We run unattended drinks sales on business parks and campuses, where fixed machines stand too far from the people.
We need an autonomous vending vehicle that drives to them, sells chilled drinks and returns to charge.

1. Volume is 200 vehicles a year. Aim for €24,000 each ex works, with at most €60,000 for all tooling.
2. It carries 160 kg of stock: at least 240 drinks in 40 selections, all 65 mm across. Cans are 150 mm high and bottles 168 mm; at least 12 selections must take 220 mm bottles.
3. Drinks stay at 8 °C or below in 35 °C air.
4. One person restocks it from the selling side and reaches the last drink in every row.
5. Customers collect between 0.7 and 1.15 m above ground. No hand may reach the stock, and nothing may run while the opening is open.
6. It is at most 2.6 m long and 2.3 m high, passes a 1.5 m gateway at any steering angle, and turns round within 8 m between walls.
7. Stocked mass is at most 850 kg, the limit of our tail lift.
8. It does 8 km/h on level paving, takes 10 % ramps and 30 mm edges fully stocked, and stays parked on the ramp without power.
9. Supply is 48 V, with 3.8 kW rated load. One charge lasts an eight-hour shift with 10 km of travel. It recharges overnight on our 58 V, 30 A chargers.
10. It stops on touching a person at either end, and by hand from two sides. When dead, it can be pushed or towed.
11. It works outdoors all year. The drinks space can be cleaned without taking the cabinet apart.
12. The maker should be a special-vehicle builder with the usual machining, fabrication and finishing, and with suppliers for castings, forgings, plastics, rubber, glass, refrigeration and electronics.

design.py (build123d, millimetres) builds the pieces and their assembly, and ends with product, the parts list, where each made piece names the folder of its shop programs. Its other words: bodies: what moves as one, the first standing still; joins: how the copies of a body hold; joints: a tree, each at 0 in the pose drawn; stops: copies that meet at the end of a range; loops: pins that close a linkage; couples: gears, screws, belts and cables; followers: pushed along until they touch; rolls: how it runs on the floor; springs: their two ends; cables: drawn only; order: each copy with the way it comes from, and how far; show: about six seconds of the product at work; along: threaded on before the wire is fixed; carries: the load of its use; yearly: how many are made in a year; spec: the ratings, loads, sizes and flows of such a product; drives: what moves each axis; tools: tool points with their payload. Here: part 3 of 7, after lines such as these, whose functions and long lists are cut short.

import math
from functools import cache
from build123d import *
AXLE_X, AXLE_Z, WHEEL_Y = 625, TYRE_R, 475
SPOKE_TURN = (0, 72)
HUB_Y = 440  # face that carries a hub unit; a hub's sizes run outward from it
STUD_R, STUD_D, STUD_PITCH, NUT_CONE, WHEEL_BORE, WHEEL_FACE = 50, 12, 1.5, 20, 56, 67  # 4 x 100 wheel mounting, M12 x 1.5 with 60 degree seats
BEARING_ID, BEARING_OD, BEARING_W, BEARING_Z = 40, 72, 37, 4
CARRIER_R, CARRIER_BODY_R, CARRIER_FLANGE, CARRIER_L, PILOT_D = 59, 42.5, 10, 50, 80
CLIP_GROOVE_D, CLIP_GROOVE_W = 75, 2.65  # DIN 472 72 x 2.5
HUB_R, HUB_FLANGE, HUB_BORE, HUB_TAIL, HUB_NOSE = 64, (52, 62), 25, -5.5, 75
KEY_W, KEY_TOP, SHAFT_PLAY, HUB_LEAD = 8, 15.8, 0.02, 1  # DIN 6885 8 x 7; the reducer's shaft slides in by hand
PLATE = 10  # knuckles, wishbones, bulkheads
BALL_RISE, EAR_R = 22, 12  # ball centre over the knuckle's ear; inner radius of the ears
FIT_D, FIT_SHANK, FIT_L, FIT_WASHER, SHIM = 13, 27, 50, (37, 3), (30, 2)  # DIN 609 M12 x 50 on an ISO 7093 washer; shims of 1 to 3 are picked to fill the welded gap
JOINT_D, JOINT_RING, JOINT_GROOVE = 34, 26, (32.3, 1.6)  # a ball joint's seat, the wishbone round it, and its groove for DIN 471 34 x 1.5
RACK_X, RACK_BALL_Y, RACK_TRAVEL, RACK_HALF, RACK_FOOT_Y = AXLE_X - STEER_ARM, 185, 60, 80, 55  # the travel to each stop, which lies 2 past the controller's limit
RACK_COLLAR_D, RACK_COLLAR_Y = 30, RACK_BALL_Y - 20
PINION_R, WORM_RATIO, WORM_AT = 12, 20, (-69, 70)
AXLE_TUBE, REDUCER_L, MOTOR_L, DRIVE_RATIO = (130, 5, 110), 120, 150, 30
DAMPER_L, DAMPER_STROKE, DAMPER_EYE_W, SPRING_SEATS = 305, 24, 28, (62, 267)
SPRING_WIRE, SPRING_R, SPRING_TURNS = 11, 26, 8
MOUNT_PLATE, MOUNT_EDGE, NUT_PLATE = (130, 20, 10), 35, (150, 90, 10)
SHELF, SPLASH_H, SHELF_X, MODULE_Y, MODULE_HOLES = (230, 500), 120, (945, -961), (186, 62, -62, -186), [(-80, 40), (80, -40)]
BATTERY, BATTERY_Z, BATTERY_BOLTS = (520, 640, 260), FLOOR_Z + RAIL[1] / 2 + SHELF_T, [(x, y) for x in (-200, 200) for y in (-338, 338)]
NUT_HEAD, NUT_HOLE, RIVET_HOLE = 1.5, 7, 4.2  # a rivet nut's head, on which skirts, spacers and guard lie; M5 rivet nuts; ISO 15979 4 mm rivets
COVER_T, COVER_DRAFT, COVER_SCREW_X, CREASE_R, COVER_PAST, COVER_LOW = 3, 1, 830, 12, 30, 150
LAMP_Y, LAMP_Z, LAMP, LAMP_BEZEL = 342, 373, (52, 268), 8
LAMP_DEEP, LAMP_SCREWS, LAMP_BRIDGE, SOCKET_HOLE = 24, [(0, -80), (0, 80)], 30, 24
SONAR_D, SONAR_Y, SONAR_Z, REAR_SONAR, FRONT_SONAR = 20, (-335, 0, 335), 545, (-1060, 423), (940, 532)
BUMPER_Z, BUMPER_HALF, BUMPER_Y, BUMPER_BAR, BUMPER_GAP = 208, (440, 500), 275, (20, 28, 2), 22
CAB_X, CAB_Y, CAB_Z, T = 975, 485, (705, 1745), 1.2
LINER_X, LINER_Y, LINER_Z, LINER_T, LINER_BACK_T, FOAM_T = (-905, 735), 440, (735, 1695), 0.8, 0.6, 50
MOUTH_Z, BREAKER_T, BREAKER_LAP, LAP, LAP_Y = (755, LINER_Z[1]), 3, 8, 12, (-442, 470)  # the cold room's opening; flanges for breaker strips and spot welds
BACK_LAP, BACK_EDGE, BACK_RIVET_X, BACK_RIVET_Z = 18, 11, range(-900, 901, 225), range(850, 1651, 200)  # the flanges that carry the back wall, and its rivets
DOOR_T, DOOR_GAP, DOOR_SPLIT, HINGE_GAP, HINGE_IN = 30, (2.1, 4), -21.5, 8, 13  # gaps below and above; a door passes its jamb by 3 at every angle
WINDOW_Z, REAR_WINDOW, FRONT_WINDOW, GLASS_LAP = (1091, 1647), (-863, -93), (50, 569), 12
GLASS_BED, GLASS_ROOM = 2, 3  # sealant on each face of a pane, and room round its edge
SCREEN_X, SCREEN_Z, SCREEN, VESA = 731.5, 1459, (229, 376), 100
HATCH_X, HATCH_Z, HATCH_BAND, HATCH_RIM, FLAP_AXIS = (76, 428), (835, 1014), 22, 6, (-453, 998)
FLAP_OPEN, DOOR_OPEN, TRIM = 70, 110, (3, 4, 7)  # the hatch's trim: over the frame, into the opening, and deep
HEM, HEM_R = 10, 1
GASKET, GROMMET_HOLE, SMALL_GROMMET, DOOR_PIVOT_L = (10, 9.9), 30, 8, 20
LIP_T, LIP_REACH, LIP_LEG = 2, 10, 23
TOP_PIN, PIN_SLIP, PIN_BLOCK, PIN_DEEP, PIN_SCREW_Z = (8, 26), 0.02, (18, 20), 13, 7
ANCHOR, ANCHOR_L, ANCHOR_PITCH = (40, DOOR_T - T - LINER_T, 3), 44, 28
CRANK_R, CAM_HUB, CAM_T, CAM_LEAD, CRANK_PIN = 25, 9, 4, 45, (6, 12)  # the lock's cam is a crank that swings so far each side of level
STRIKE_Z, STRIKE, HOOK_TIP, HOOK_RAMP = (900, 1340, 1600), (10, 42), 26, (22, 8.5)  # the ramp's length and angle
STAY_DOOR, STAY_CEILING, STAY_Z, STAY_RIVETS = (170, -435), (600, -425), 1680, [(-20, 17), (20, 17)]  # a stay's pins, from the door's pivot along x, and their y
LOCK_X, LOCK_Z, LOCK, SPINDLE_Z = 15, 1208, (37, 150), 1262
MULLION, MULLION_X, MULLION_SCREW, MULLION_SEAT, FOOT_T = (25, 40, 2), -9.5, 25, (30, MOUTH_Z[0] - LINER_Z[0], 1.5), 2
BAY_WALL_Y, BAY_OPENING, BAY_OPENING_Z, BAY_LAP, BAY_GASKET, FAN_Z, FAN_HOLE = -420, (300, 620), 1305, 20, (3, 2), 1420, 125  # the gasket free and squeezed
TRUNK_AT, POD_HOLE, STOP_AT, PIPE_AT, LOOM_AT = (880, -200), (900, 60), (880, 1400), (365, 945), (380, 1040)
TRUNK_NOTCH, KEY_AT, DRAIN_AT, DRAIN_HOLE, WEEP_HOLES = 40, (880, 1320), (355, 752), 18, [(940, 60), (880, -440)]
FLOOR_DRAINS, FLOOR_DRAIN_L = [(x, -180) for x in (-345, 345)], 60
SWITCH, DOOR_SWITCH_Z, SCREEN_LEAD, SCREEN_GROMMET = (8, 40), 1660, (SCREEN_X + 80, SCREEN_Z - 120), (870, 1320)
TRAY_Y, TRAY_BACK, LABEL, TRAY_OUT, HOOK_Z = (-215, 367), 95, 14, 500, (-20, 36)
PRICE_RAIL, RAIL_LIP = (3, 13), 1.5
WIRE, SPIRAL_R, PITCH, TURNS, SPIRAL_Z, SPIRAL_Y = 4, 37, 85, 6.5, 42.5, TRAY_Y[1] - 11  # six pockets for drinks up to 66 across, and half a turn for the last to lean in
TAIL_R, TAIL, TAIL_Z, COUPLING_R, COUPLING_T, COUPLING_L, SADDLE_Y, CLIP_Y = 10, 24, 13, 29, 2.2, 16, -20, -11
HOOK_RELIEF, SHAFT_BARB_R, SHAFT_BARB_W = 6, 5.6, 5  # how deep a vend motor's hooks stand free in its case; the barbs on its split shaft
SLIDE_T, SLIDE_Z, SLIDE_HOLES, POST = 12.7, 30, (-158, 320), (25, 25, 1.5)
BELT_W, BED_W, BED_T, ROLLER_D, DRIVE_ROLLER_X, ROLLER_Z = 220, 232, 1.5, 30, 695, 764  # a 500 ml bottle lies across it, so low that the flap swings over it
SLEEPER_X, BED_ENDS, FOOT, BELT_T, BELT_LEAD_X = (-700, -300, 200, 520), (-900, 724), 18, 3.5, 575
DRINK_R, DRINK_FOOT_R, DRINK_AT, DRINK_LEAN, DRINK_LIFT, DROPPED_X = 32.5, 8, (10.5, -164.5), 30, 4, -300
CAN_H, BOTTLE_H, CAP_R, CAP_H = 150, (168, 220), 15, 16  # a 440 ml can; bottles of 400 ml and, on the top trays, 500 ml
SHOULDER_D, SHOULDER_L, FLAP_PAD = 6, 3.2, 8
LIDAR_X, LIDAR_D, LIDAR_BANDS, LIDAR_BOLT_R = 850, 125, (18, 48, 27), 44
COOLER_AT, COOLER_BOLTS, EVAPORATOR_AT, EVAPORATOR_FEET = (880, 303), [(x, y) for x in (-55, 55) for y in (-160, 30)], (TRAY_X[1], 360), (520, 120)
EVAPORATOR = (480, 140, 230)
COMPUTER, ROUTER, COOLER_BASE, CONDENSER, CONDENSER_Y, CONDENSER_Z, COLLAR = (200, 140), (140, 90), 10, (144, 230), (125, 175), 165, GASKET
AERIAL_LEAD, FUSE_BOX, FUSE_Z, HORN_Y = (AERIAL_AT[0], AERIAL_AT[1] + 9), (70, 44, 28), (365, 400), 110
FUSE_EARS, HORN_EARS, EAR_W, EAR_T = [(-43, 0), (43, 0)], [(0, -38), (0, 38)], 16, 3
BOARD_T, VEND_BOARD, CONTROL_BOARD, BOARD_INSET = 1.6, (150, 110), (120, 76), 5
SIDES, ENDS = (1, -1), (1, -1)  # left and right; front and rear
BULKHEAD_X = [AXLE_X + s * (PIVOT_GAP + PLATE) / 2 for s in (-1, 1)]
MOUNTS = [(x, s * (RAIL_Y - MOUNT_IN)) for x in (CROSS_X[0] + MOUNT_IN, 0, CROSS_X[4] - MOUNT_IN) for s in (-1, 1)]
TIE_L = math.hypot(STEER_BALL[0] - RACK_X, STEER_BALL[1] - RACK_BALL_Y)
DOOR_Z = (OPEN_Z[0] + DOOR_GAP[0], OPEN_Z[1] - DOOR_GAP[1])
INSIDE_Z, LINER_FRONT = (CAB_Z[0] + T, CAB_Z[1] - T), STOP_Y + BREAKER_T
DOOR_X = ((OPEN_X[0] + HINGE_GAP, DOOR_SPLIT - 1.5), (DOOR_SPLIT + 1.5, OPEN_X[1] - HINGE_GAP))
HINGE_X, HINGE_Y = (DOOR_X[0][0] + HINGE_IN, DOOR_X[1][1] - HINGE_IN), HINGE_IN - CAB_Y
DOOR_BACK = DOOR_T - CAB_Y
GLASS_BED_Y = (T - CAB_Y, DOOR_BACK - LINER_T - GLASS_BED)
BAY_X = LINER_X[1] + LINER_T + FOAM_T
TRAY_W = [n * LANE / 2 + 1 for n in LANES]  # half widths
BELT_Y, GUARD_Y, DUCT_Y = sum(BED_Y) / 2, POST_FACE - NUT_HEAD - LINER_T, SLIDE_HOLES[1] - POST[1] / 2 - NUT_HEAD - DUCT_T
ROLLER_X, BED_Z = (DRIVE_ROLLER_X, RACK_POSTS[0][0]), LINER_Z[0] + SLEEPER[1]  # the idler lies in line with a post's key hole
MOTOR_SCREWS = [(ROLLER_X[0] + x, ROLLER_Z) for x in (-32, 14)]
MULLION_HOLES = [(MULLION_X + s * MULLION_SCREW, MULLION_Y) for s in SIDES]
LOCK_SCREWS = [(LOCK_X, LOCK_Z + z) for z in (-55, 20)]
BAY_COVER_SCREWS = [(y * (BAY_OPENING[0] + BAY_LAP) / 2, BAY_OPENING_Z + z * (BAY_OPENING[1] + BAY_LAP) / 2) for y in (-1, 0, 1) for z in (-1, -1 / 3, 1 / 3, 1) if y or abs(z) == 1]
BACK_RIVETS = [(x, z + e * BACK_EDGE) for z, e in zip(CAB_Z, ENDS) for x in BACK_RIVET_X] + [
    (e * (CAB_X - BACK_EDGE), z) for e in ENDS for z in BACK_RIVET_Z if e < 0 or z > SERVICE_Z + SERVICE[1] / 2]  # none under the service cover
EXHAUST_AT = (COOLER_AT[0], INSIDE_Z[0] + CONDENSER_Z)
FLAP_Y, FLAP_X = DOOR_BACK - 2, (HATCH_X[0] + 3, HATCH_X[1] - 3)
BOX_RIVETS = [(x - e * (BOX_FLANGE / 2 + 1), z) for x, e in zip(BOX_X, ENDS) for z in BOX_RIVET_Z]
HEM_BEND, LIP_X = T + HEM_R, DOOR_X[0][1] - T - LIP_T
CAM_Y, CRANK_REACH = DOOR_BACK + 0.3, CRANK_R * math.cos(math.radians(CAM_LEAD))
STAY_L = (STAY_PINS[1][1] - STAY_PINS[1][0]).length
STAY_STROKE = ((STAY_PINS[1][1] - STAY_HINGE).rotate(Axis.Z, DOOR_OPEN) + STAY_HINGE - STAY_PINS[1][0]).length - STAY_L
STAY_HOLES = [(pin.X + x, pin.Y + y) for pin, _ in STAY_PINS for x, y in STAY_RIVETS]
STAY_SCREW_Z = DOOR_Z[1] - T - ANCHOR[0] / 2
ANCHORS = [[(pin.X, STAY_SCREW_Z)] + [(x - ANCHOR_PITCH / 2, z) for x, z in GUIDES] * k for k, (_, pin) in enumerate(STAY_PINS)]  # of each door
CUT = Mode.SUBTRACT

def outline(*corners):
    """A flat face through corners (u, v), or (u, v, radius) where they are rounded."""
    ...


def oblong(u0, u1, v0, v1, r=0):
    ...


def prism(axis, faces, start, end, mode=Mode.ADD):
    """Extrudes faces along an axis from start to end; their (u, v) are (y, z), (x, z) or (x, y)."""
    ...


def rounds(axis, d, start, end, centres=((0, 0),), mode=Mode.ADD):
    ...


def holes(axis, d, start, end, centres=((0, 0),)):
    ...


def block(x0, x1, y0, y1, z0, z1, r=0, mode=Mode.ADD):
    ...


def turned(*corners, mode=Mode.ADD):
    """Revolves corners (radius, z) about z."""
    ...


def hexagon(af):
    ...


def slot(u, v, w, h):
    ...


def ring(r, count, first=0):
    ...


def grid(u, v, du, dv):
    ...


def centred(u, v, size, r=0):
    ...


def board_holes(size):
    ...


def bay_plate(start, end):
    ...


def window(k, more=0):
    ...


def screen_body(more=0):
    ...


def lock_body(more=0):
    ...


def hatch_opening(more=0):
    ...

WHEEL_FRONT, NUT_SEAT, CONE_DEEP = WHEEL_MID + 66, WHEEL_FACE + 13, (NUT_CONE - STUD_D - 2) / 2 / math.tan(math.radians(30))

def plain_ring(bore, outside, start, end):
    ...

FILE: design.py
def make_hub_nut():  # DIN 981 KM8
    with BuildPart() as nut:
        turned((20, BEARING_Z - 9), (29, BEARING_Z - 9), (29, BEARING_Z - 2), (25, BEARING_Z), (20, BEARING_Z))
        prism("Z", [Rot(0, 0, 90 * k) * oblong(26.5, 30, -3, 3) for k in range(4)], BEARING_Z - 9, BEARING_Z, CUT)
    return nut.part


def make_circlip():
    top = BEARING_Z + BEARING_W
    with BuildPart() as clip:
        rounds("Z", CLIP_GROOVE_D - 0.04, top, top + 2.5)
        holes("Z", 64, top, top + 2.5, [(0, -1)])
        block(-4.8, 4.8, -40, 0, top, top + 2.5, mode=CUT)
    return clip.part


REDUCER_BACK = -PLATE - REDUCER_L - 10  # the motor's face
MOTOR_BACK, MOTOR_BOLT_R, CLAMP_AT = REDUCER_BACK - MOTOR_L, 67, (15.5, REDUCER_BACK + 8)
LEVER_Z, LEVER_L = MOTOR_BACK - 25, 90


def make_reducer_housing():
    face, back = -PLATE, REDUCER_BACK
    with BuildPart() as housing:
        turned((17.6, face + 4), (PILOT_D / 2 - 0.02, face + 4), (PILOT_D / 2 - 0.02, face), (57.5, face), (57.5, back + 15), (76, back + 15), (76, back), (24, back), (24, back + 30), (46, back + 30), (46, face - 30), (17.6, face - 30))
        holes("Z", 8, face - 20, face, ring(STUD_R, 4, SPOKE_TURN[1] + 45))
        holes("Z", 8, back, back + 15, ring(MOTOR_BOLT_R, 4, 45))
        holes("Y", 9, 0, 80, [CLAMP_AT])
    return housing.part


def make_reducer_output():  # planet carrier and keyed shaft
    face = -PLATE
    with BuildPart() as output:
        turned((0, face - 54), (8.2, face - 54), (8.2, face - 70), (45, face - 70), (45, face - 30.5), (17.5, face - 30.5), (17.5, face + 4), ((HUB_BORE - SHAFT_PLAY) / 2, face + 4), ((HUB_BORE - SHAFT_PLAY) / 2, face + 54), (11.5, face + 55), (0, face + 55))
        prism("X", slot(0, face + 32, KEY_W - 0.02, 40), 0, 15.5)
    return output.part


def make_reducer_input():  # clamping hub and first stage
    back = REDUCER_BACK
    with BuildPart() as sun:
        turned((11, back + 2), (20, back + 2), (20, back + 30.5), (44, back + 30.5), (44, -PLATE - 71), (8, -PLATE - 71), (8, -PLATE - 65), (0, -PLATE - 65), (0, back + 42), (11, back + 42))
        block(0, 21, -0.75, 0.75, back, back + 26, mode=CUT)
        for d, start, end in ((4, -14, 0), (4.3, 0, 5), (7.6, 5, 21)):
            holes("Y", d, start, end, [CLAMP_AT])
    return sun.part


def make_drive_stator():
    face, back = REDUCER_BACK, MOTOR_BACK
    with BuildPart() as stator:
        turned((11.1, face), (76, face), (76, face - 12), (58, face - 12), (58, back), (7.1, back), (7.1, back + 16), (36, back + 16), (36, face - 18), (11.1, face - 18))
        holes("Z", 9, face - 12, face, ring(MOTOR_BOLT_R, 4, 45))
        block(-18, 18, 54, 78, back + 10, back + 55, 4)  # power and signal plugs
    return stator.part


def make_drive_rotor():  # with the parking brake's disc
    face, back = REDUCER_BACK, MOTOR_BACK
    with BuildPart() as rotor:
        turned((0, face + 40), (11, face + 40), (11, face - 22), (35, face - 22), (35, back + 20), (7, back + 20), (7, back - 0.3), (39, back - 0.3), (39, back - 7), (7, back - 7), (7, back - 58), (0, back - 58))
    return rotor.part


def make_parking_brake():
    back = MOTOR_BACK
    with BuildPart() as brake:
        turned((41, back), (51.5, back), (51.5, back - 42), (50.5, back - 43), (15, back - 43), (15, back - 7.3), (41, back - 7.3))
        rounds("Y", 20, -60, -45, [(0, LEVER_Z)])
        holes("Y", 8.1, -60, -30, [(0, LEVER_Z)])
    return brake.part


def make_brake_lever():  # under the motor; turned to the rear, its cam lifts the brake and stays past centre, so that the dead vehicle can be pushed
    with BuildPart() as lever:
        rounds("Y", 8, -65, -30.1, [(0, LEVER_Z)])
        prism("Y", slot(0, LEVER_Z + LEVER_L / 2, 16, LEVER_L + 16), -65, -60.1)
    return lever.part


def make_drive_encoder():
    back = MOTOR_BACK - 43
    with BuildPart() as encoder:
        turned((7.1, back), (29, back), (29, back - 22, 3), (0, back - 22), (0, back - 17), (7.1, back - 17))
    return encoder.part


# ---------------------------------------------------------------- bought: suspension and steering
def make_damper_body():
    """From the lower eye up z; the eyes' bores lie along y."""
    with BuildPart() as body:
        rounds("Y", 30, 0.2 - DAMPER_EYE_W / 2, DAMPER_EYE_W / 2 - 0.2)
        turned((0, 10), (9, 10), (9, 24), (19, 30), (19, SPRING_SEATS[0] - 6), (32, SPRING_SEATS[0] - 6), (32, SPRING_SEATS[0]), (19, SPRING_SEATS[0]), (19, 178), (0, 178))
        holes("Z", 30, 136 - DAMPER_STROKE, 144 + DAMPER_STROKE)  # its ends are the bump and rebound stops
        holes("Z", 12.1, 150, 178)
        holes("Y", 10.1, -20, 20)
    return body.part


def make_damper_rod():
    top = SPRING_SEATS[1]
    with BuildPart() as rod:
        turned((0, 136), (14.95, 136), (14.95, 144), (6, 144), (6, top), (32, top), (32, top + 6), (9, top + 10), (9, DAMPER_L - 10), (0, DAMPER_L - 10))
        rounds("Y", 30, 0.2 - DAMPER_EYE_W / 2, DAMPER_EYE_W / 2 - 0.2, [(0, DAMPER_L)])
        holes("Y", 10.1, -20, 20, [(0, DAMPER_L)])
    return rod.part


def make_coil_spring():
    wire, r, turns = SPRING_WIRE, SPRING_R, SPRING_TURNS
    height = SPRING_SEATS[1] - SPRING_SEATS[0] - wire
    with BuildPart() as spring:
        with BuildSketch(Plane.XZ):
            with Locations((r, SPRING_SEATS[0] + wire / 2)):
                Circle(wire / 2)
        sweep(path=Edge.make_helix(height / turns, height, r, center=(0, 0, SPRING_SEATS[0] + wire / 2)), is_frenet=True)
    return spring.part


BOOT = [(19, -8), (16, -14), (12.5, -14), (9.2, -7.6), (0, -7.6)]  # under a socket, about the ball's centre


def make_ball_joint():
    """It is pressed into its wishbone from below, so that the wheel's load bears on its flange."""
    r, h, (groove, wide) = JOINT_D / 2, PLATE / 2, JOINT_GROOVE
    with BuildPart() as joint:
        turned((0, 17), (14, 17, 3), (r - 0.1, 12), (r - 0.1, h + wide), (groove / 2, h + wide), (groove / 2, h), (r + 0.02, h), (r + 0.02, -h), (r + 3, -h), (r + 3, -8), *BOOT)
        Sphere(12.04, mode=CUT)
    return joint.part


def make_joint_clip():
    top = PLATE / 2 + 1.5
    with BuildPart() as clip:
        rounds("Z", JOINT_D + 4.5, PLATE / 2, top, [(0, 0.7)])
        holes("Z", JOINT_GROOVE[0] + 0.04, PLATE / 2, top)
        block(-1.5, 1.5, -JOINT_D, 0, PLATE / 2, top, mode=CUT)
    return clip.part


def make_tie_rod_end():
    with BuildPart() as end:
        turned((0, 17), (14, 17, 4), (19, 12), *BOOT)
        rounds("Y", 19, -65, -10)
        holes("Y", 12, -65, -28)
        Sphere(12.04, mode=CUT)
    return end.part


def make_ball_stud():
    with BuildPart() as stud:
        Sphere(12)
        turned((0, 0), (6, 0), (6, -BALL_RISE - 26), (5.2, -BALL_RISE - 27), (0, -BALL_RISE - 27))
        prism("Z", hexagon(17), -BALL_RISE, 3.5 - BALL_RISE)  # a spanner holds it here against its nut
    return stud.part


def make_tie_rod():
    """From its inner ball along z."""
    with BuildPart() as rod:
        Sphere(10)
        turned((0, 0), (5, 0), (5, 18), (7, 24), (7, TIE_L - 85), (6, TIE_L - 83), (6, TIE_L - 38), (0, TIE_L - 38))
    return rod.part


PINION_X = -12 - PINION_R - 0.5


def make_steering_housing():
    """About the rack's middle."""
    foot, (wx, wz), stop = BULKHEAD_X[0] - PLATE / 2 - RACK_X, WORM_AT, RACK_COLLAR_Y - RACK_TRAVEL
    with BuildPart() as housing:
        rounds("Y", 44, -RACK_HALF, RACK_HALF)
        rounds("Y", RACK_COLLAR_D, -stop, stop)  # spigots inside the bellows, on which the rack's collars stop
        rounds("X", 30, 0, foot, [(s * RACK_FOOT_Y, 0) for s in SIDES])
        rounds("Z", 48, -26, wz, [(PINION_X, 0)])
        rounds("Z", 92, wz - 22, wz + 22, [(PINION_X, 0)])
        rounds("Y", 46, -35, 35, [WORM_AT])
        prism("Y", oblong(wx - 40, wx + 40, wz - 40, wz + 40, 10), 35, 50)
        holes("Y", 24.1, -stop, stop)
        holes("Z", 2 * PINION_R + 0.1, -20, wz, [(PINION_X, 0)])
        holes("Z", 72, wz - 10, wz + 10, [(PINION_X, 0)])
        holes("Y", 18.1, -28, 50, [WORM_AT])
        holes("X", 10, foot - 22, foot, [(s * RACK_FOOT_Y, 0) for s in SIDES])
    return housing.part


def make_steering_rack():
    with BuildPart() as rack:
        rounds("Y", 24, -RACK_COLLAR_Y, RACK_COLLAR_Y)
        for s in SIDES:
            rounds("Y", RACK_COLLAR_D, *sorted((s * RACK_COLLAR_Y, s * (RACK_BALL_Y + 4.5))))
            with Locations((0, s * RACK_BALL_Y, 0)):
                Sphere(10.04, mode=CUT)
    return rack.part


def make_steering_pinion():
    with BuildPart() as pinion:
        turned((0, -19.5), (PINION_R, -19.5), (PINION_R, WORM_AT[1] - 9), (35.4, WORM_AT[1] - 9), (35.4, WORM_AT[1] + 9), (0, WORM_AT[1] + 9))
    return pinion.part


def make_steering_stator():
    wx, wz = WORM_AT
    with BuildPart() as stator:
        prism("Y", oblong(wx - 40, wx + 40, wz - 40, wz + 40, 14), 50, 160)
        rounds("Y", 60, 160, 185, [WORM_AT])  # absolute encoder
        holes("Y", 18.1, 50, 62, [WORM_AT])
        holes("Y", 45, 62, 148, [WORM_AT])
    return stator.part


def make_steering_rotor():
    with BuildPart() as rotor:
        rounds("Y", 18, -27, 66, [WORM_AT])
        rounds("Y", 44, 66, 144, [WORM_AT])
    return rotor.part


def make_bellows():
    length, folds, seat = RACK_COLLAR_Y - RACK_HALF, 12, RACK_COLLAR_D / 2
    outer = [(17 + 5 * (k % 2), k * length / folds) for k in range(folds + 1)]
    with BuildPart() as bellows:
        turned((seat, 0), *outer, (12.5, length), (12.5, length - 1.5), *[(r - 1.5, min(max(z, 1.5), length - 1.5)) for r, z in outer[::-1]], (seat, 1.5))
    return bellows.part


def flanged_bush(bore, outside, length, flange, lip):
    with BuildPart() as bush:
        turned((bore / 2, lip), (flange / 2, lip), (flange / 2, 0), (outside / 2, 0), (outside / 2, 0.5 - length), (outside / 2 - 0.3, -length), (bore / 2, -length))
    return bush.part

# ---------------------------------------------------------------- bought: electrics
def module(height, fins):
    """A sealed unit on a flange with two screw holes; its plugs face -x."""
    with BuildPart() as unit:
        block(-90, 90, -50, 50, 0, 4, 6)
        block(-68, 68, -48, 48, 4, height, 5)
        block(-80, -68, -40, 20, 14, 38)
        if fins:
            prism("X", [oblong(y - 3, y + 3, height - 10, height) for y in range(-36, 37, 12)], -70, 70, CUT)
        holes("Z", 5.5, 0, 4, MODULE_HOLES)
    return unit.part


GLANDS = [(x, y) for y in (-24, 24) for x in (-52, -26, 0, 26, 52)]


def make_power_box():
    with BuildPart() as box:
        add(module(90, False))
        rounds("Z", 18, 90, 102, GLANDS)
    return box.part


def make_brake_unit():
    with BuildPart() as unit:
        add(module(60, False))
        rounds("X", 64, -60, 60, [(0, 85)])  # motor and master cylinder
        rounds("Z", 44, 110, 165, [(30, 0)])  # reservoir
    return unit.part


BOX_LID_SCREWS, BOX_H = grid(0, 0, 60, 89), 38


def make_control_box():
    with BuildPart() as box:
        block(-90, 90, -50, 50, 0, 4, 6)
        block(-70, 70, -49, 49, 4, BOX_H, 5)
        block(-67, 67, -40, 40, 4, BOX_H, 3, CUT)
        rounds("Z", 7, 4, 12, board_holes(CONTROL_BOARD))
        holes("Z", 3, 4, 12, board_holes(CONTROL_BOARD))
        holes("Z", 4, BOX_H - 12, BOX_H, BOX_LID_SCREWS)
        holes("Z", 5.5, 0, 4, MODULE_HOLES)
        block(-80, -70, -34, 34, 14, 36)  # sealed header
    return box.part


def make_control_lid():
    with BuildPart() as lid:
        block(-70, 70, -49, 49, BOX_H, BOX_H + 3, 5)
        holes("Z", 4.5, BOX_H, BOX_H + 3, BOX_LID_SCREWS)
    return lid.part


def make_battery():
    l, w, h = BATTERY
    with BuildPart() as pack:
        block(-l / 2, l / 2, -w / 2, w / 2, 0, h, 12)
        block(-l / 2 + 30, l / 2 - 30, -w / 2 - 32, w / 2 + 32, 0, 4, 6)
        holes("Z", 9, 0, 4, BATTERY_BOLTS)
        for y in (-50, 50):
            block(-l / 2 + 15, -l / 2 + 75, y - 25, y + 25, h, h + 24, 4)  # signal and power plugs
    return pack.part


def snap_in(wall, face, height, deep, hole=SONAR_D):
    """A round sensor whose two clips snap behind a wall; its face looks up z."""
    r = hole / 2 - 0.15
    with BuildPart() as sensor:
        turned((0, height), (face / 2 - 1, height), (face / 2, 0), (r, 0), (r, -deep), (0, -deep))
        for s in SIDES:
            prism("Y", outline((s * (r - 2), -wall - 0.15), (s * (r + 0.7), -wall - 0.15), (s * (r - 0.5), -wall - 7), (s * (r - 2), -wall - 7)), -2, 2)
    return sensor.part


def screw_in(face, height, deep, hole):
    """A round fitting that a nut draws on to a formed wall of 2 to 6; its face looks up z."""
    r = hole / 2
    with BuildPart() as fitting:
        turned((0, height), (face / 2 - 1, height), (face / 2, 0), (r - 0.15, 0), (r - 0.15, -1.5), (r - 1, -1.5), (r - 1, -deep), (0, -deep))
        turned((r - 2.5, height - 1), (r - 1.5, height - 1), (r - 1.5, height), (r - 2.5, height), mode=CUT)  # the seam round its middle
    return fitting.part


def make_lamp():
    with BuildPart() as lamp:
        prism("Z", slot(0, 0, *LAMP), 0, 6)
        fillet(lamp.edges().group_by(Axis.Z)[-1], 4)
        prism("Z", slot(0, 0, LAMP[0] - 2 * LAMP_BEZEL, LAMP[1] - 2 * LAMP_BEZEL), 4.5, 6, CUT)  # the lens lies inside a bezel
        prism("Z", slot(0, 0, LAMP[0] - 8.6, LAMP[1] - 8.6), -LAMP_DEEP, 0)
        holes("Z", 4, -LAMP_DEEP, 14 - LAMP_DEEP, LAMP_SCREWS)
    return lamp.part


def make_lamp_clamp():  # its legs bear on the back of a wall of 2 to 6
    w = LAMP[0] / 2
    with BuildPart() as clamp:
        block(-w - 1, w + 1, -10, 10, -LAMP_BRIDGE, -COVER_T)
        block(3 - w, w - 3, -10, 10, 4 - LAMP_BRIDGE, -COVER_T, mode=CUT)
        holes("Z", 4.5, -LAMP_BRIDGE, 0)
    return clamp.part


def make_fuse_box():
    w, h, deep = FUSE_BOX
    with BuildPart() as box:
        block(-w / 2, w / 2, -h / 2, h / 2, 0, deep, 4)
        prism("Z", slot(0, 0, math.dist(*FUSE_EARS) + EAR_W, EAR_W), 0, EAR_T)
        holes("Z", 5.5, 0, EAR_T, FUSE_EARS)
    return box.part


def make_horn():
    with BuildPart() as horn:
        turned((0, 0), (30, 0), (30, 30, 3), (24, 30), (14, 20), (0, 20))
        prism("Z", slot(0, 0, EAR_W, math.dist(*HORN_EARS) + EAR_W), 0, EAR_T)
        holes("Z", 5.5, 0, EAR_T, HORN_EARS)
    return horn.part


def make_filter_fan():
    """Its face looks up z; the louvres shed rain, and a mat lies behind them."""
    r, rim = FAN_HOLE / 2 - 0.3, FAN_HOLE / 2 + 12
    with BuildPart() as fan:
        block(-rim, rim, -rim, rim, 0, 10, 5)
        block(-r, r, -r, r, -60, 0, 3)
        holes("Z", 116, -60, 0)
        prism("X", [outline((y, 10), (y + 8, 10), (y + 16, 0), (y + 8, 0)) for y in range(-56, 41, 12)], -55, 55, CUT)
        for s in SIDES:
            for y in (-40, 40):
                prism("Y", outline((s * (r - 1), -T - 0.15), (s * (r + 0.9), -T - 0.15), (s * (r - 1), -T - 12)), y - 5, y + 5)
    return fan.part


def safety_edge(half):
    h = BUMPER_BAR[1] / 2
    with BuildPart() as edge:
        prism("X", outline((0, -h), (36, -h, 12), (36, h, 12), (0, h)), -half, half)
        prism("X", outline((6, 4 - h), (31, 4 - h, 8), (31, h - 4, 8), (6, h - 4)), 4 - half, half - 4, CUT)
    return edge.part


def make_bumper_plug():
    w, h, wall = BUMPER_BAR
    with BuildPart() as plug:
        prism("X", centred(0, 0, (w, h), wall), 0, 2.5)
        fillet(plug.edges().group_by(Axis.X)[-1], 1.5)
        prism("X", centred(0, 0, (w - 2 * wall + 0.04, h - 2 * wall + 0.04), 1), -12, 0)
    return plug.part


def panel_part(d, collar, height, deep):
    with BuildPart() as part:
        turned((0, height), (collar / 2, height, 1.2), (collar / 2, 0), (d / 2, 0), (d / 2, -deep), (0, -deep))
    return part.part


def make_stop_button():
    with BuildPart() as button:
        add(panel_part(22, 29.5, 11, 13))
        turned((0, 11), (9, 11), (9, 20), (20, 20, 1.5), (20, 39, 9), (0, 39))
    return button.part


def make_switch_nut():
    return plain_ring(22, 29, -T - 6, -T)


def make_stop_contacts():
    with BuildPart() as contacts:
        block(-14.5, 14.5, -14.5, 14.5, -19, -13, 2)
        block(-10, 10, -19, 19, -47, -19)
    return contacts.part


def make_key_switch():
    with BuildPart() as head:
        add(panel_part(22, 30, 9, 16))
        block(-1.5, 1.5, 10.3, 12.7, -1.6, 0)
        holes("Z", 19.3, 2, 9)
    return head.part


def make_key_barrel():  # with its key
    with BuildPart() as barrel:
        rounds("Z", 19, 2.1, 10.5)
        block(-1, 1, -4, 4, 10.5, 23)
        prism("X", oblong(-12, 12, 22, 42, 7), -1, 1)
    return barrel.part


def make_key_contacts():
    with BuildPart() as contacts:
        block(-15, 15, -17, 17, -20, -16, 2)
        block(-5, 5, -20, 20, -45, -20)
    return contacts.part


def make_door_switch():
    with BuildPart() as switch:
        block(-SWITCH[1] / 2, SWITCH[1] / 2, -SWITCH[0] / 2, SWITCH[0] / 2, 0, SWITCH[0], 1)
    return switch.part


def make_lidar_base():
    with BuildPart() as base:
        rounds("Z", LIDAR_D, 0, LIDAR_BANDS[0])
        rounds("X", 11, -LIDAR_D / 2 - 10, -LIDAR_D / 2 + 5, [(0, 10)])
        holes("Z", 5, 0, 14, ring(LIDAR_BOLT_R, 3))
    return base.part


def lidar_band(k):
    with BuildPart() as band:
        rounds("Z", LIDAR_D - (k == 1), sum(LIDAR_BANDS[:k]), sum(LIDAR_BANDS[:k + 1]))
        if k == 2:
            fillet(band.edges().group_by(Axis.Z)[-1], 3)
    return band.part


def make_inertial_unit():
    with BuildPart() as unit:
        rounds("Z", 2 * LIDAR_BOLT_R + 18, -5, 0)
        rounds("Z", 2 * LIDAR_BOLT_R - 16, -35, -5)
        holes("Z", 5.5, -5, 0, ring(LIDAR_BOLT_R, 3))
    return unit.part


def make_aerial():
    with BuildPart() as aerial:
        block(-50, 50, -16, 16, 0, 7, 6)
        fillet(aerial.edges().group_by(Axis.Z)[-1], 2)
    return aerial.part


def wall_unit(size, height, screws):
    with BuildPart() as unit:
        block(-size[0] / 2 - 8, size[0] / 2 + 8, -size[1] / 2, size[1] / 2, 0, 2, 4)
        block(8 - size[0] / 2, size[0] / 2 - 8, -size[1] / 2, size[1] / 2, 2, height, 4)
        if height > 40:
            prism("Y", [oblong(x - 3, x + 3, height - 12, height) for x in range(-78, 79, 12)], -size[1], size[1], CUT)
        holes("Z", 3.4, 0, 2, screws)
    return unit.part


def make_condensing_unit():
    (w, h), (y0, y1), z = CONDENSER, CONDENSER_Y, CONDENSER_Z
    with BuildPart() as unit:
        block(-w / 2, w / 2, -y1, y1 - 10, 0, COOLER_BASE, 6)
        revolve(Plane.XZ.offset(75) * outline((0, COOLER_BASE), (40, COOLER_BASE), (62, 26, 20), (62, 152, 45), (0, 152)), Axis((0, -75, 0), (0, 0, 1)))  # compressor
        block(10 - w / 2, w / 2 - 10, y0, y1 - 15, COOLER_BASE, z)
        prism("Y", centred(0, z, CONDENSER), y0, y1)  # condenser
        prism("Y", [centred(x, z, (7, h - 2 * COLLAR[0])) for x in range(-55, 56, 10)], y0, y1, CUT)
        prism("Y", centred(0, z, (120, 120), 5), y0 - 35, y0)  # fan
        holes("Y", 112, y0 - 35, y0, [(0, z)])
        block(-42, 42, -10, 110, COOLER_BASE, 35, 5)  # the pan in which the condensate dries
        block(-40, 40, -8, 108, COOLER_BASE, 35, 3, CUT)
        holes("Z", 6.6, 0, COOLER_BASE, COOLER_BOLTS)
    return unit.part


def make_condenser_collar():
    """Gasket on the service cover, squeezed by the condenser's frame: hot air can only go out."""
    (w, t), size = COLLAR, CONDENSER
    with BuildPart() as collar:
        prism("Y", centred(*EXHAUST_AT, size), CAB_Y - t, CAB_Y)
        prism("Y", centred(*EXHAUST_AT, (size[0] - 2 * w, size[1] - 2 * w)), CAB_Y - t, CAB_Y, CUT)
    return collar.part


def make_bay_gasket():  # drawn 1 into the wall
    x = CAB_X + BAY_GASKET[1]
    with BuildPart() as gasket:
        bay_plate(x - BAY_GASKET[0], x)
        prism("X", centred(0, BAY_OPENING_Z, BAY_OPENING, 6), x - BAY_GASKET[0], x, CUT)
        holes("X", 6, x - BAY_GASKET[0], x, BAY_COVER_SCREWS)
    return gasket.part


def make_evaporator():
    w, deep, h = EVAPORATOR
    with BuildPart() as unit:
        block(-272, 272, -75, 75, 0, 2, 5)
        prism("Z", centred(0, 0, (w, deep), 6), 2, h)
        holes("Y", 125, -deep / 2, 15 - deep / 2, [(x, 125) for x in (-120, 120)])  # the fans draw here, where the probe lies too
        prism("Z", [oblong(x - 10, x + 10, -45, 45) for x in range(-200, 201, 40)], h - 10, h, CUT)  # and blow out here, behind the duct wall
        holes("Z", RIVET_HOLE, 0, 2, grid(0, 0, *EVAPORATOR_FEET))
    return unit.part


def make_light_strip():
    with BuildPart() as strip:
        prism("X", outline((-9, 0), (9, 0), (9, -10, 6), (-9, -10, 6)), -320, 320)
    return strip.part


def make_screen():
    with BuildPart() as screen:
        prism("Y", oblong(SCREEN_X - SCREEN[0] / 2, SCREEN_X + SCREEN[0] / 2, SCREEN_Z - SCREEN[1] / 2, SCREEN_Z + SCREEN[1] / 2, 4), -CAB_Y - 3, -CAB_Y)
        prism("Y", screen_body(), -CAB_Y, DOOR_BACK - LINER_T)
        prism("Y", display_face(1.2), -CAB_Y - 3, -CAB_Y - 1, CUT)
        holes("Y", 4, DOOR_BACK - 12, DOOR_BACK, grid(SCREEN_X, SCREEN_Z, VESA, VESA))
    return screen.part


def display_face(more=0):
    return oblong(SCREEN_X - 97 - more, SCREEN_X + 97 + more, SCREEN_Z - 172 - more, SCREEN_Z + 172 + more)  # 15.6 inch


def slab(face, start, end):
    with BuildPart() as part:
        prism("Y", face, start, end)
    return part.part


# ---------------------------------------------------------------- bought: cabinet fittings
def make_cabinet_foam():
    (x0, x1), (z0, z1), (l, w, t), bend = LINER_X, LINER_Z, NUT_PLATE, 2 * LINER_T
    with BuildPart() as foam:
        block(T - CAB_X, BAY_X, LINER_FRONT, CAB_Y - T, *INSIDE_Z)
        block(x0 - LINER_T, x1 + LINER_T, LINER_FRONT, LINER_Y + LINER_BACK_T, z0 - LINER_T, z1 + LINER_T, mode=CUT)
        prism("X", [oblong(LINER_FRONT, LINER_Y, z0 - LINER_T, z0 + bend), oblong(LINER_FRONT, LINER_Y, z1 - bend, z1 + LINER_T)], x0 - LAP, x1 + LAP, CUT)  # the liner's flanges
        prism("X", [oblong(LINER_FRONT, LINER_FRONT + bend, z0, z1 + BREAKER_LAP), oblong(LINER_Y - bend, LINER_Y + LINER_BACK_T, z0 - LAP, z1 + LAP)], x0 - LAP, x1 + LAP, CUT)
        for z in INSIDE_Z:  # the shell's flanges
            block(-CAB_X, LAP - CAB_X, LINER_FRONT, CAB_Y, z - 2 * T, z + 2 * T, mode=CUT)
            block(-CAB_X, BAY_X, CAB_Y - 3 * T, CAB_Y, z - BACK_LAP, z + BACK_LAP, mode=CUT)
        block(-CAB_X, BACK_LAP - CAB_X, CAB_Y - 3 * T, CAB_Y, *CAB_Z, mode=CUT)
        holes("Y", 8, CAB_Y - 8, CAB_Y, BACK_RIVETS)
        prism("Z", [oblong(x - l / 2, x + l / 2, y - w / 2, y + w / 2, 2) for x, y in MOUNTS], CAB_Z[0], CAB_Z[0] + T + t, CUT)
        holes("Z", 14, CAB_Z[0], CAB_Z[0] + T + t + 6, MOUNTS)  # the bolts' tips
        holes("X", GROMMET_HOLE + 6, x1, BAY_X, [PIPE_AT, LOOM_AT])
        holes("X", DRAIN_HOLE, x1, BAY_X, [DRAIN_AT])
        holes("Z", DRAIN_HOLE, CAB_Z[0], z0, FLOOR_DRAINS)
        holes("Z", 8, z0 - 8, z0, grid(*EVAPORATOR_AT, *EVAPORATOR_FEET))
        holes("Z", 8, z1, z1 + 8, STAY_HOLES)
        holes("Z", 8, z1, z1 + 15, MULLION_HOLES)
    return foam.part


def door_foam(k):
    y0, y1 = T - CAB_Y, DOOR_BACK - LINER_T
    (x0, x1), (z0, z1) = DOOR_X[k], DOOR_Z
    with BuildPart() as foam:
        prism("Y", oblong(x0 + 2 * T, x1 - 2 * T - (0 if k else LIP_T), z0 + 2 * T, z1 - 2 * T), y0, y1)
        prism("Y", [window(k, GLASS_LAP + GLASS_ROOM)] + [screen_body(0.5), lock_body(0.3), oblong(*HATCH_X, *HATCH_Z)] * k, y0, y1, CUT)
        prism("Y", [centred(HINGE_X[k], z, (28, 2 * PIN_BLOCK[1] + 6)) for z in DOOR_Z] + [centred(x, z, (ANCHOR_L + 6, ANCHOR[0] + 6)) for x, z in ANCHORS[k]], y0, y1, CUT)
        if k:
            holes("Y", 8, y1 - 8, y1, BOX_RIVETS)
    return foam.part


def door_glass(k):
    return slab(window(k, GLASS_LAP), GLASS_BED_Y[0] + GLASS_BED, GLASS_BED_Y[1])


def glass_bed(k):  # it seals a pane to the skin or the panel, and takes up its scatter
    with BuildPart() as bed:
        prism("Y", window(k, GLASS_LAP), 0, GLASS_BED)
        prism("Y", window(k), 0, GLASS_BED, CUT)
    return bed.part


def make_hatch_trim():
    """It rounds the frame's cut edges, where the wrist lies."""
    over, into, deep = TRIM
    with BuildPart() as trim:
        prism("Y", hatch_opening(over), FLAP_Y - deep, FLAP_Y - 1)
        prism("Y", hatch_opening(), FLAP_Y - 1, FLAP_Y)
        prism("Y", hatch_opening(-into), FLAP_Y - deep, FLAP_Y, CUT)
        fillet(trim.edges().group_by(Axis.Y)[0], 3)
    return trim.part


def door_gasket(k):
    """A frame of hollow sponge profile on the door's back, drawn solid and 2.9 into the breaker strips and the mullion: 29 % of its thickness."""
    x0, x1 = ((LINER_X[0] - GASKET[0], DOOR_SPLIT + LIP_REACH), (DOOR_SPLIT + LIP_REACH + 2, LINER_X[1] + GASKET[0]))[k]
    (z0, z1), (w, t) = MOUTH_Z, GASKET
    with BuildPart() as gasket:
        prism("Y", oblong(x0, x1, z0 - w, z1 + w), DOOR_BACK, DOOR_BACK + t)
        prism("Y", oblong(x0 + w, x1 - w, z0, z1), DOOR_BACK, DOOR_BACK + t, CUT)
        if not k:
            block(LIP_X, x1, DOOR_BACK, DOOR_BACK + LIP_T, z0 - w, z1 + w, mode=CUT)
    return gasket.part


def make_lock_case():
    with BuildPart() as case:
        prism("Y", oblong(LOCK_X - LOCK[0] / 2, LOCK_X + LOCK[0] / 2, LOCK_Z - LOCK[1] / 2, LOCK_Z + LOCK[1] / 2, 12), -CAB_Y - 6, -CAB_Y)
        chamfer(case.edges().group_by(Axis.Y)[0], 2)
        prism("Y", lock_body(), -CAB_Y, DOOR_BACK - LINER_T)
        holes("Y", 12.1, -CAB_Y - 6, DOOR_BACK, [(LOCK_X, SPINDLE_Z)])
        holes("Y", 4, DOOR_BACK - 12, DOOR_BACK, LOCK_SCREWS)
    return case.part


def make_lock_handle():
    y = -CAB_Y - 6.2
    with BuildPart() as handle:
        prism("Y", slot(LOCK_X, SPINDLE_Z - 52, 21, 126), y - 8, y)
        fillet(handle.edges().group_by(Axis.Y)[0], 3)
        holes("Y", 14, y - 8, y - 7, [(LOCK_X, SPINDLE_Z - 102)])  # key barrel
        prism("Y", centred(LOCK_X, SPINDLE_Z - 102, (2, 8)), y - 8, y - 3, CUT)
        rounds("Y", 12, y, CAM_Y, [(LOCK_X, SPINDLE_Z)])
        prism("Y", oblong(LOCK_X - 4, LOCK_X + 4, SPINDLE_Z - 4, SPINDLE_Z + 4), CAM_Y, CAM_Y + CAM_T - 0.2)
        holes("Y", 5, CAM_Y - 12, CAM_Y + CAM_T, [(LOCK_X, SPINDLE_Z)])
    return handle.part


def flap_hinge(moving):
    """About the middle of its pin; a tab at one end of the fixed leaf stops the flap."""
    face = FLAP_Y - FLAP_AXIS[0]
    spans = [(-150 + 60 * k + 0.2, -90 + 60 * k - 0.2) for k in range(5)]
    with BuildPart() as leaf:
        if moving:
            block(-150, 150, face + T, face + T + 1, -18, -3.2)
        else:
            block(-150, 150, face, face + 1, 3.2, 13)
            rounds("X", 2, -150, 150)
        for a, b in spans[moving::2]:
            rounds("X", 5, a, b)
            prism("X", outline((face + T, -4), (face + T, 0), (0, 0), (face + T + 1, -4)) if moving else outline((face, 4), (face, 0.5), (0, 0), (face + 1, 4)), a, b)
        if moving:
            holes("X", 2.1, -150, 150)
        else:
            prism("X", Rot(0, 0, FLAP_OPEN) * oblong(face + T + 1, face + T + 3, -9, 0), -149.8, -130)
    return leaf.part


def make_flap_pad():  # keeps the flap from sweating
    return slab(oblong(FLAP_X[0] + 4, FLAP_X[1] - 4, HATCH_Z[0] + HATCH_RIM + HEM + 1, FLAP_AXIS[1] - 20, 3), FLAP_Y + T, FLAP_Y + T + FLAP_PAD)


def make_shoulder_rivet():
    """From the face of the sheet that it is set in; the moving piece turns on its shoulder."""
    r, top = SHOULDER_D / 2, SHOULDER_L
    with BuildPart() as rivet:
        turned((0, top + 1.2), (r + 2, top + 1.2, 0.6), (r + 2, top), (r, top), (r, 0), (2, 0), (2, -T), (r, -T), (r, -T - 1.2, 0.8), (0, -T - 1.2))
    return rivet.part


STAY_SHOE, STAY_END, STAY_SPARE = 15, STAY_L - 50, 5  # the rod's friction shoe, where it stops with the door wide open, and its spare travel inward


def make_stay_sleeve():
    """From the ceiling's pin along x."""
    with BuildPart() as sleeve:
        prism("Z", outline((-8, -8, 8), (STAY_END + 20, -8), (STAY_END + 20, 8), (-8, 8, 8)), -5, 5)
        block(STAY_END - STAY_STROKE - STAY_SHOE - STAY_SPARE, STAY_END, -6.5, 6.5, -3.5, 3.5, mode=CUT)
        block(STAY_END, STAY_L, -5.1, 5.1, -2.1, 2.1, mode=CUT)
        holes("Z", 6.1, -5, 5)
    return sleeve.part


def make_stay_rod():
    start = STAY_END - STAY_STROKE - STAY_SHOE
    with BuildPart() as rod:
        block(start, start + STAY_SHOE, -6.5, 6.5, -3.5, 3.5)
        block(start, STAY_L, -5, 5, -2, 2)
        rounds("Z", 14, -2, 2, [(STAY_L, 0)])
        holes("Z", 6.1, -2, 2, [(STAY_L, 0)])
    return rod.part


def make_stay_plate():  # under the ceiling, about its pin
    top = LINER_Z[1] - STAY_Z
    with BuildPart() as plate:
        block(-30, 30, -12, 26, top - FOOT_T, top, 4)
        turned((0, top), (6, top), (6, 5.1), (3, 5.1), (3, -5.1), (5.5, -5.1), (5.5, -7), (0, -7))
        holes("Z", RIVET_HOLE, top - FOOT_T, top, STAY_RIVETS)
    return plate.part


def make_stay_bracket():  # on the door's back, about its pin
    y = DOOR_BACK - STAY_DOOR[1]
    with BuildPart() as bracket:
        prism("Y", oblong(-22, 22, -10, 13, 4), y, y + 2)
        holes("Y", 5.5, y, y + 2, [(s * ANCHOR_PITCH / 2, STAY_SCREW_Z - STAY_Z) for s in SIDES])
        prism("Z", outline((-10, y), (10, y), (10, 10, 10), (-10, 10, 10)), -5.1, -2.1)
        turned((0, -3), (3, -3), (3, 2.1), (5.5, 2.1), (5.5, 4), (0, 4))
    return bracket.part


def slide_rail(inner):
    """From the post's face (x = 0) to the tray's side."""
    y0, y1 = TRAY_Y[0] + 4, TRAY_Y[1] + 22
    with BuildPart() as rail:
        if inner:
            block(3.5, SLIDE_T, y0, y1 - T, -21.2, 21.2)
            block(3.5, SLIDE_T - T, y0, y1, -20, 20, mode=CUT)
        else:
            block(0, SLIDE_T - 1.5, y0, y1, -22.5, 22.5)
            block(T, SLIDE_T, y0, y1 - T, -19, 19, mode=CUT)
            block(3.4, SLIDE_T, y0, y1 - T, -21.3, 21.3, mode=CUT)
        holes("X", RIVET_HOLE, -1, SLIDE_T + 1, [(y, 0) for y in SLIDE_HOLES])
    return rail.part


def make_vend_motor():
    """In a lane's frame: z = 0 is the back of the tray's wall, and z points to the door."""
    with BuildPart() as motor:
        block(-24, 24, -27, 46, -32, 0, 5)
        rounds("Y", 28, 46, 84, [(0, -16)])
        rounds("Z", 15.8, 0, 3)
        for z, s in zip(HOOK_Z, (-1, 1)):
            block(-6, 6, *sorted((z - s, z + s * 2.7)), -HOOK_RELIEF, 0, mode=CUT)
            prism("X", outline((z + s * 0.1, -HOOK_RELIEF), (z + s * 1.7, -HOOK_RELIEF), (z + s * 1.7, T + 0.1), (z + s * 2.4, T + 0.1), (z + s * 1, 4.5), (z + s * 0.1, 4.5)), -5, 5)
        holes("Z", 10.1, -24, 3)
    return motor.part


def make_vend_shaft():
    seat = TRAY_Y[1] - SPIRAL_Y
    top = seat + COUPLING_L + 0.1
    with BuildPart() as shaft:
        turned((0, -23.9), (5, -23.9), (5, top), (SHAFT_BARB_R, top), (4.3, top + 4), (0, top + 4))  # its barbed tip snaps through the coupling
        block(-6, 6, 4, 6, seat, top + 4, mode=CUT)
        for s in SIDES:
            block(-6, 6, *sorted((s * SHAFT_BARB_W / 2, s * 6)), top, top + 4, mode=CUT)
        block(-1.5, 1.5, -6, 6, top - 8, top + 4, mode=CUT)
    return shaft.part


def make_belt_motor():
    """Its face on z = 0, the shaft up z."""
    with BuildPart() as motor:
        block(-40, 20, -17, 17, -30, 0, 3)
        rounds("X", 28, -92, -40, [(0, -15)])
        rounds("Z", 10.5, 0, 1)
        holes("Z", 8.1, -27, 1)
        holes("Z", 4.4, -30, 0, [(x - ROLLER_X[0], z - ROLLER_Z) for x, z in MOTOR_SCREWS])
    return motor.part


def make_belt_shaft():
    with BuildPart() as shaft:
        rounds("Z", 7.96, -26.9, 20)
        block(3, 5, -5, 5, 6, 20, mode=CUT)
    return shaft.part


def make_belt():  # its cross ribs, 2 high and 40 apart, keep a drink from rolling, and are drawn as one skin
    x, length = sum(ROLLER_X) / 2, ROLLER_X[0] - ROLLER_X[1] + ROLLER_D
    with BuildPart() as belt:
        prism("Y", slot(x, ROLLER_Z, length + 2 * BELT_T, ROLLER_D + 2 * BELT_T), BELT_Y - BELT_W / 2, BELT_Y + BELT_W / 2)
        prism("Y", slot(x, ROLLER_Z, length, ROLLER_D), BELT_Y - BELT_W, BELT_Y + BELT_W, CUT)
    return belt.part


def price_rail(k):
    """On a tray's front lip; the labels slide into its channel."""
    (t, h), y, w = PRICE_RAIL, TRAY_Y[0], TRAY_W[k] - 2.5
    with BuildPart() as rail:
        prism("X", oblong(y - t, y, -LABEL, h - LABEL), -w, w)
        prism("X", oblong(y - t, y - t / 2, RAIL_LIP - LABEL, h - RAIL_LIP - LABEL), -w, w, CUT)
    return rail.part


def make_bottle(height):
    """A domed foot, grip grooves, a round shoulder, a neck ring and a cap."""
    r, cap, neck = DRINK_R, height - CAP_H, CAP_R - 2.5
    shoulder = cap - 0.2 * height
    grooves = [corner for z in (24, 36, shoulder - 26) for corner in ((r, z - 4), (r - 1.5, z), (r, z + 4))]
    with BuildPart() as bottle:
        turned((0, 5), (14, 4), (19, 0), (r, 0, DRINK_FOOT_R), *grooves, (r, shoulder, 45), (neck, cap - 6, 4), (neck, cap - 3), (CAP_R, cap - 3), (CAP_R, cap - 1.5), (neck, cap - 1.5), (neck, cap),
               (CAP_R, cap), (CAP_R, height, 1.5), (0, height))
    return bottle.part


def make_can():
    r, rim = DRINK_R, DRINK_R - 6
    with BuildPart() as can:
        turned((0, 8), (12, 7, 25), (22, 0), (r, 0, DRINK_FOOT_R), (r, CAN_H - 15, 10), (rim, CAN_H - 4), (rim, CAN_H), (rim - 1.5, CAN_H), (rim - 1.5, CAN_H - 4), (0, CAN_H - 4))
    return can.part


# ---------------------------------------------------------------- bought: fasteners
HEX = {8: (13, 5.3, 6.8, 9.2), 10: (16, 6.4, 8.4, 11.4), 12: (18, 7.5, 10.8, 14.4)}  # across flats, head, nut, nut with insert


def shank(d, length):
    turned((0, 0), (d / 2, 0), (d / 2, 0.6 - length), (d / 2 - 0.6, -length), (0, -length))


@cache
def cap_screw(d, length):  # ISO 4762
    with BuildPart() as screw:
        shank(d, length)
        rounds("Z", {3: 5.5, 4: 7, 5: 8.5, 6: 10, 8: 13}[d], 0, d)
        prism("Z", hexagon({3: 2.5, 4: 3, 5: 4, 6: 5, 8: 6}[d]), 0.45 * d, d, CUT)
    return screw.part


@cache
def button_screw(d, length):  # ISO 7380
    r, h, key = {4: (3.8, 2.2, 2.5), 5: (4.75, 2.75, 3), 6: (5.25, 3.3, 4)}[d]
    with BuildPart() as screw:
        shank(d, length)
        turned((0, 0), (r, 0), (r, 0.15 * h), (0.8 * r, 0.65 * h), (0.48 * r, h), (0, h))
        prism("Z", hexagon(key), 0.35 * h, h, CUT)
    return screw.part


@cache
def hex_bolt(d, length):  # ISO 4017
    with BuildPart() as bolt:
        shank(d, length)
        prism("Z", hexagon(HEX[d][0]), 0, HEX[d][1])
    return bolt.part


def make_pivot_bolt():  # DIN 609
    with BuildPart() as bolt:
        shank(12, FIT_L)
        turned((0, 0), (FIT_D / 2, 0), (FIT_D / 2, 1 - FIT_SHANK), (6, -FIT_SHANK), (0, -FIT_SHANK))
        prism("Z", hexagon(HEX[12][0]), 0, HEX[12][1])
    return bolt.part


@cache
def lock_nut(d):  # ISO 7040
    af, _, height, tall = HEX[d]
    with BuildPart() as nut:
        prism("Z", hexagon(af), 0, height)
        rounds("Z", 0.93 * af, height, tall)
        holes("Z", d, 0, tall)
    return nut.part


def thin_nut(d, af, height):
    with BuildPart() as nut:
        prism("Z", hexagon(af), 0, height)
        holes("Z", d, 0, height)
    return nut.part


def make_wheel_nut():
    """Its cone goes down into the wheel's seat."""
    with BuildPart() as nut:
        turned((0, -CONE_DEEP), (STUD_D / 2 + 1, -CONE_DEEP), (NUT_CONE / 2, 0), (11, 1.7), (11, 4), (9, 4), (9, 24, 8), (0, 24))
        prism("Z", hexagon(19), 4, 16)
        holes("Z", STUD_D, -CONE_DEEP, 17)
    return nut.part


def rivet_nut(d, hole, head, length):
    with BuildPart() as nut:
        turned((d / 2 + 0.6, NUT_HEAD), (head / 2, NUT_HEAD), (head / 2, 0), (hole / 2, 0), (hole / 2, -length), (d / 2, -length), (d / 2, -7.5), (d / 2 + 0.6, -7.5))
    return nut.part


def clinch_nut(d, hole, body, height):
    with BuildPart() as nut:
        turned((d / 2, -0.9), (hole / 2, -0.9), (hole / 2, 0), (body / 2, 0), (body / 2, height), (d / 2, height))
    return nut.part


def make_bonding_nut():
    with BuildPart() as nut:
        turned((3, 0), (14, 0), (14, 1.2), (5.5, 1.2), (5.5, 6), (3, 6))
    return nut.part


def blind_rivet(grip):
    with BuildPart() as rivet:
        turned((0, 1.7), (2.2, 1.5), (4.2, 0.6), (4.2, 0), (2, 0), (2, -grip), (2.9, -grip), (2.9, -grip - 1.6), (2, -grip - 4), (0, -grip - 4))
    return rivet.part


def make_door_pivot():  # ISO 7379 8 x 20
    top = DOOR_PIVOT_L + 5.5
    with BuildPart() as screw:
        turned((0, -11), (3, -11), (3, 0), (3.99, 0), (3.99, DOOR_PIVOT_L), (6.5, DOOR_PIVOT_L), (6.5, top), (0, top))
        prism("Z", hexagon(4), top - 3.3, top, CUT)
    return screw.part


def dowel(d, length, play=0):  # ISO 2338
    r, c = (d - play) / 2, 0.1 * d
    with BuildPart() as pin:
        turned((0, 0), (r - c, 0), (r, c), (r, length - c), (r - c, length), (0, length))
    return pin.part

def make_strike_pin():  # knurled where it lies in the mullion's walls
    r, length = STRIKE[0] / 2, STRIKE[1]
    with BuildPart() as pin:
        turned((0, 2), (8, 2, 1), (8, 0), (r + 0.02, 0), (r + 0.02, -MULLION[0]), (r - 0.05, -MULLION[0] - 1), (r - 0.05, 1 - length), (r - 1, -length), (0, -length))
    return pin.part


def make_hole_plug():
    with BuildPart() as plug:
        turned((0, 1.5), (9.5, 1.2), (10, 0), (7.95, 0), (7.95, -T - 0.1), (8.36, -T - 0.1), (7.45, -9), (6.8, -9), (6.8, 0), (0, 0))
        prism("Z", [Rot(0, 0, 60 * k) * oblong(5, 9, -0.9, 0.9) for k in range(6)], -9, -0.4, CUT)
    return plug.part


def grommet(hole, wall, ways):
    """Its groove grips a wall below z = 0, and it closes round each of the ways (x, y, diameter)."""
    r, lip = hole / 2, hole / 2 + 1.5
    with BuildPart() as part:
        turned((0, 2), (lip, 2, 1), (lip, 0), (r, 0), (r, -wall), (lip, -wall), (lip, -wall - 2, 1), (0, -wall - 2))
        for x, y, d in ways:
            holes("Z", d + 0.1, -wall - 2, 2, [(x, y)])
    return part.part


def set_screw(d, length):  # ISO 4026
    with BuildPart() as screw:
        shank(d, length)
        prism("Z", hexagon(d / 2), -2.5, 0, CUT)
    return screw.part


# ---------------------------------------------------------------- places
X, Y, Z = Vector(1, 0, 0), Vector(0, 1, 0), Vector(0, 0, 1)


def at(x=0, y=0, z=0, up=Z, along=None):
    """A place whose z points up and whose x points along."""
    return Plane((x, y, z), x_dir=along or (Y if abs(up.X) > 0.9 else X), z_dir=up).location


def on(place, z, centres=((0, 0),), flip=False):
    """Places on a level of another place; flipped, they look the other way."""
    return [place * at(x, y, z, -Z if flip else Z) for x, y in centres]


def toward(start, end, across):
    """A place at start whose z points to end and whose y lies across."""
    up = (Vector(end) - Vector(start)).normalized()
    return at(*start, up, across.cross(up))


HERE = at()
HUBS = [at(e * AXLE_X, s * HUB_Y, AXLE_Z, s * Y) for e in ENDS for s in SIDES]  # front left, front right, rear left, rear right
WHEELS = [hub * Rot(0, 0, SPOKE_TURN[k // 2]) for k, hub in enumerate(HUBS)]
CALIPERS = [hub * Rot(0, 0, 180 * (k < 2)) for k, hub in enumerate(HUBS)]
MOTORS = [HUBS[2] * Rot(0, 0, 180), HUBS[3]]
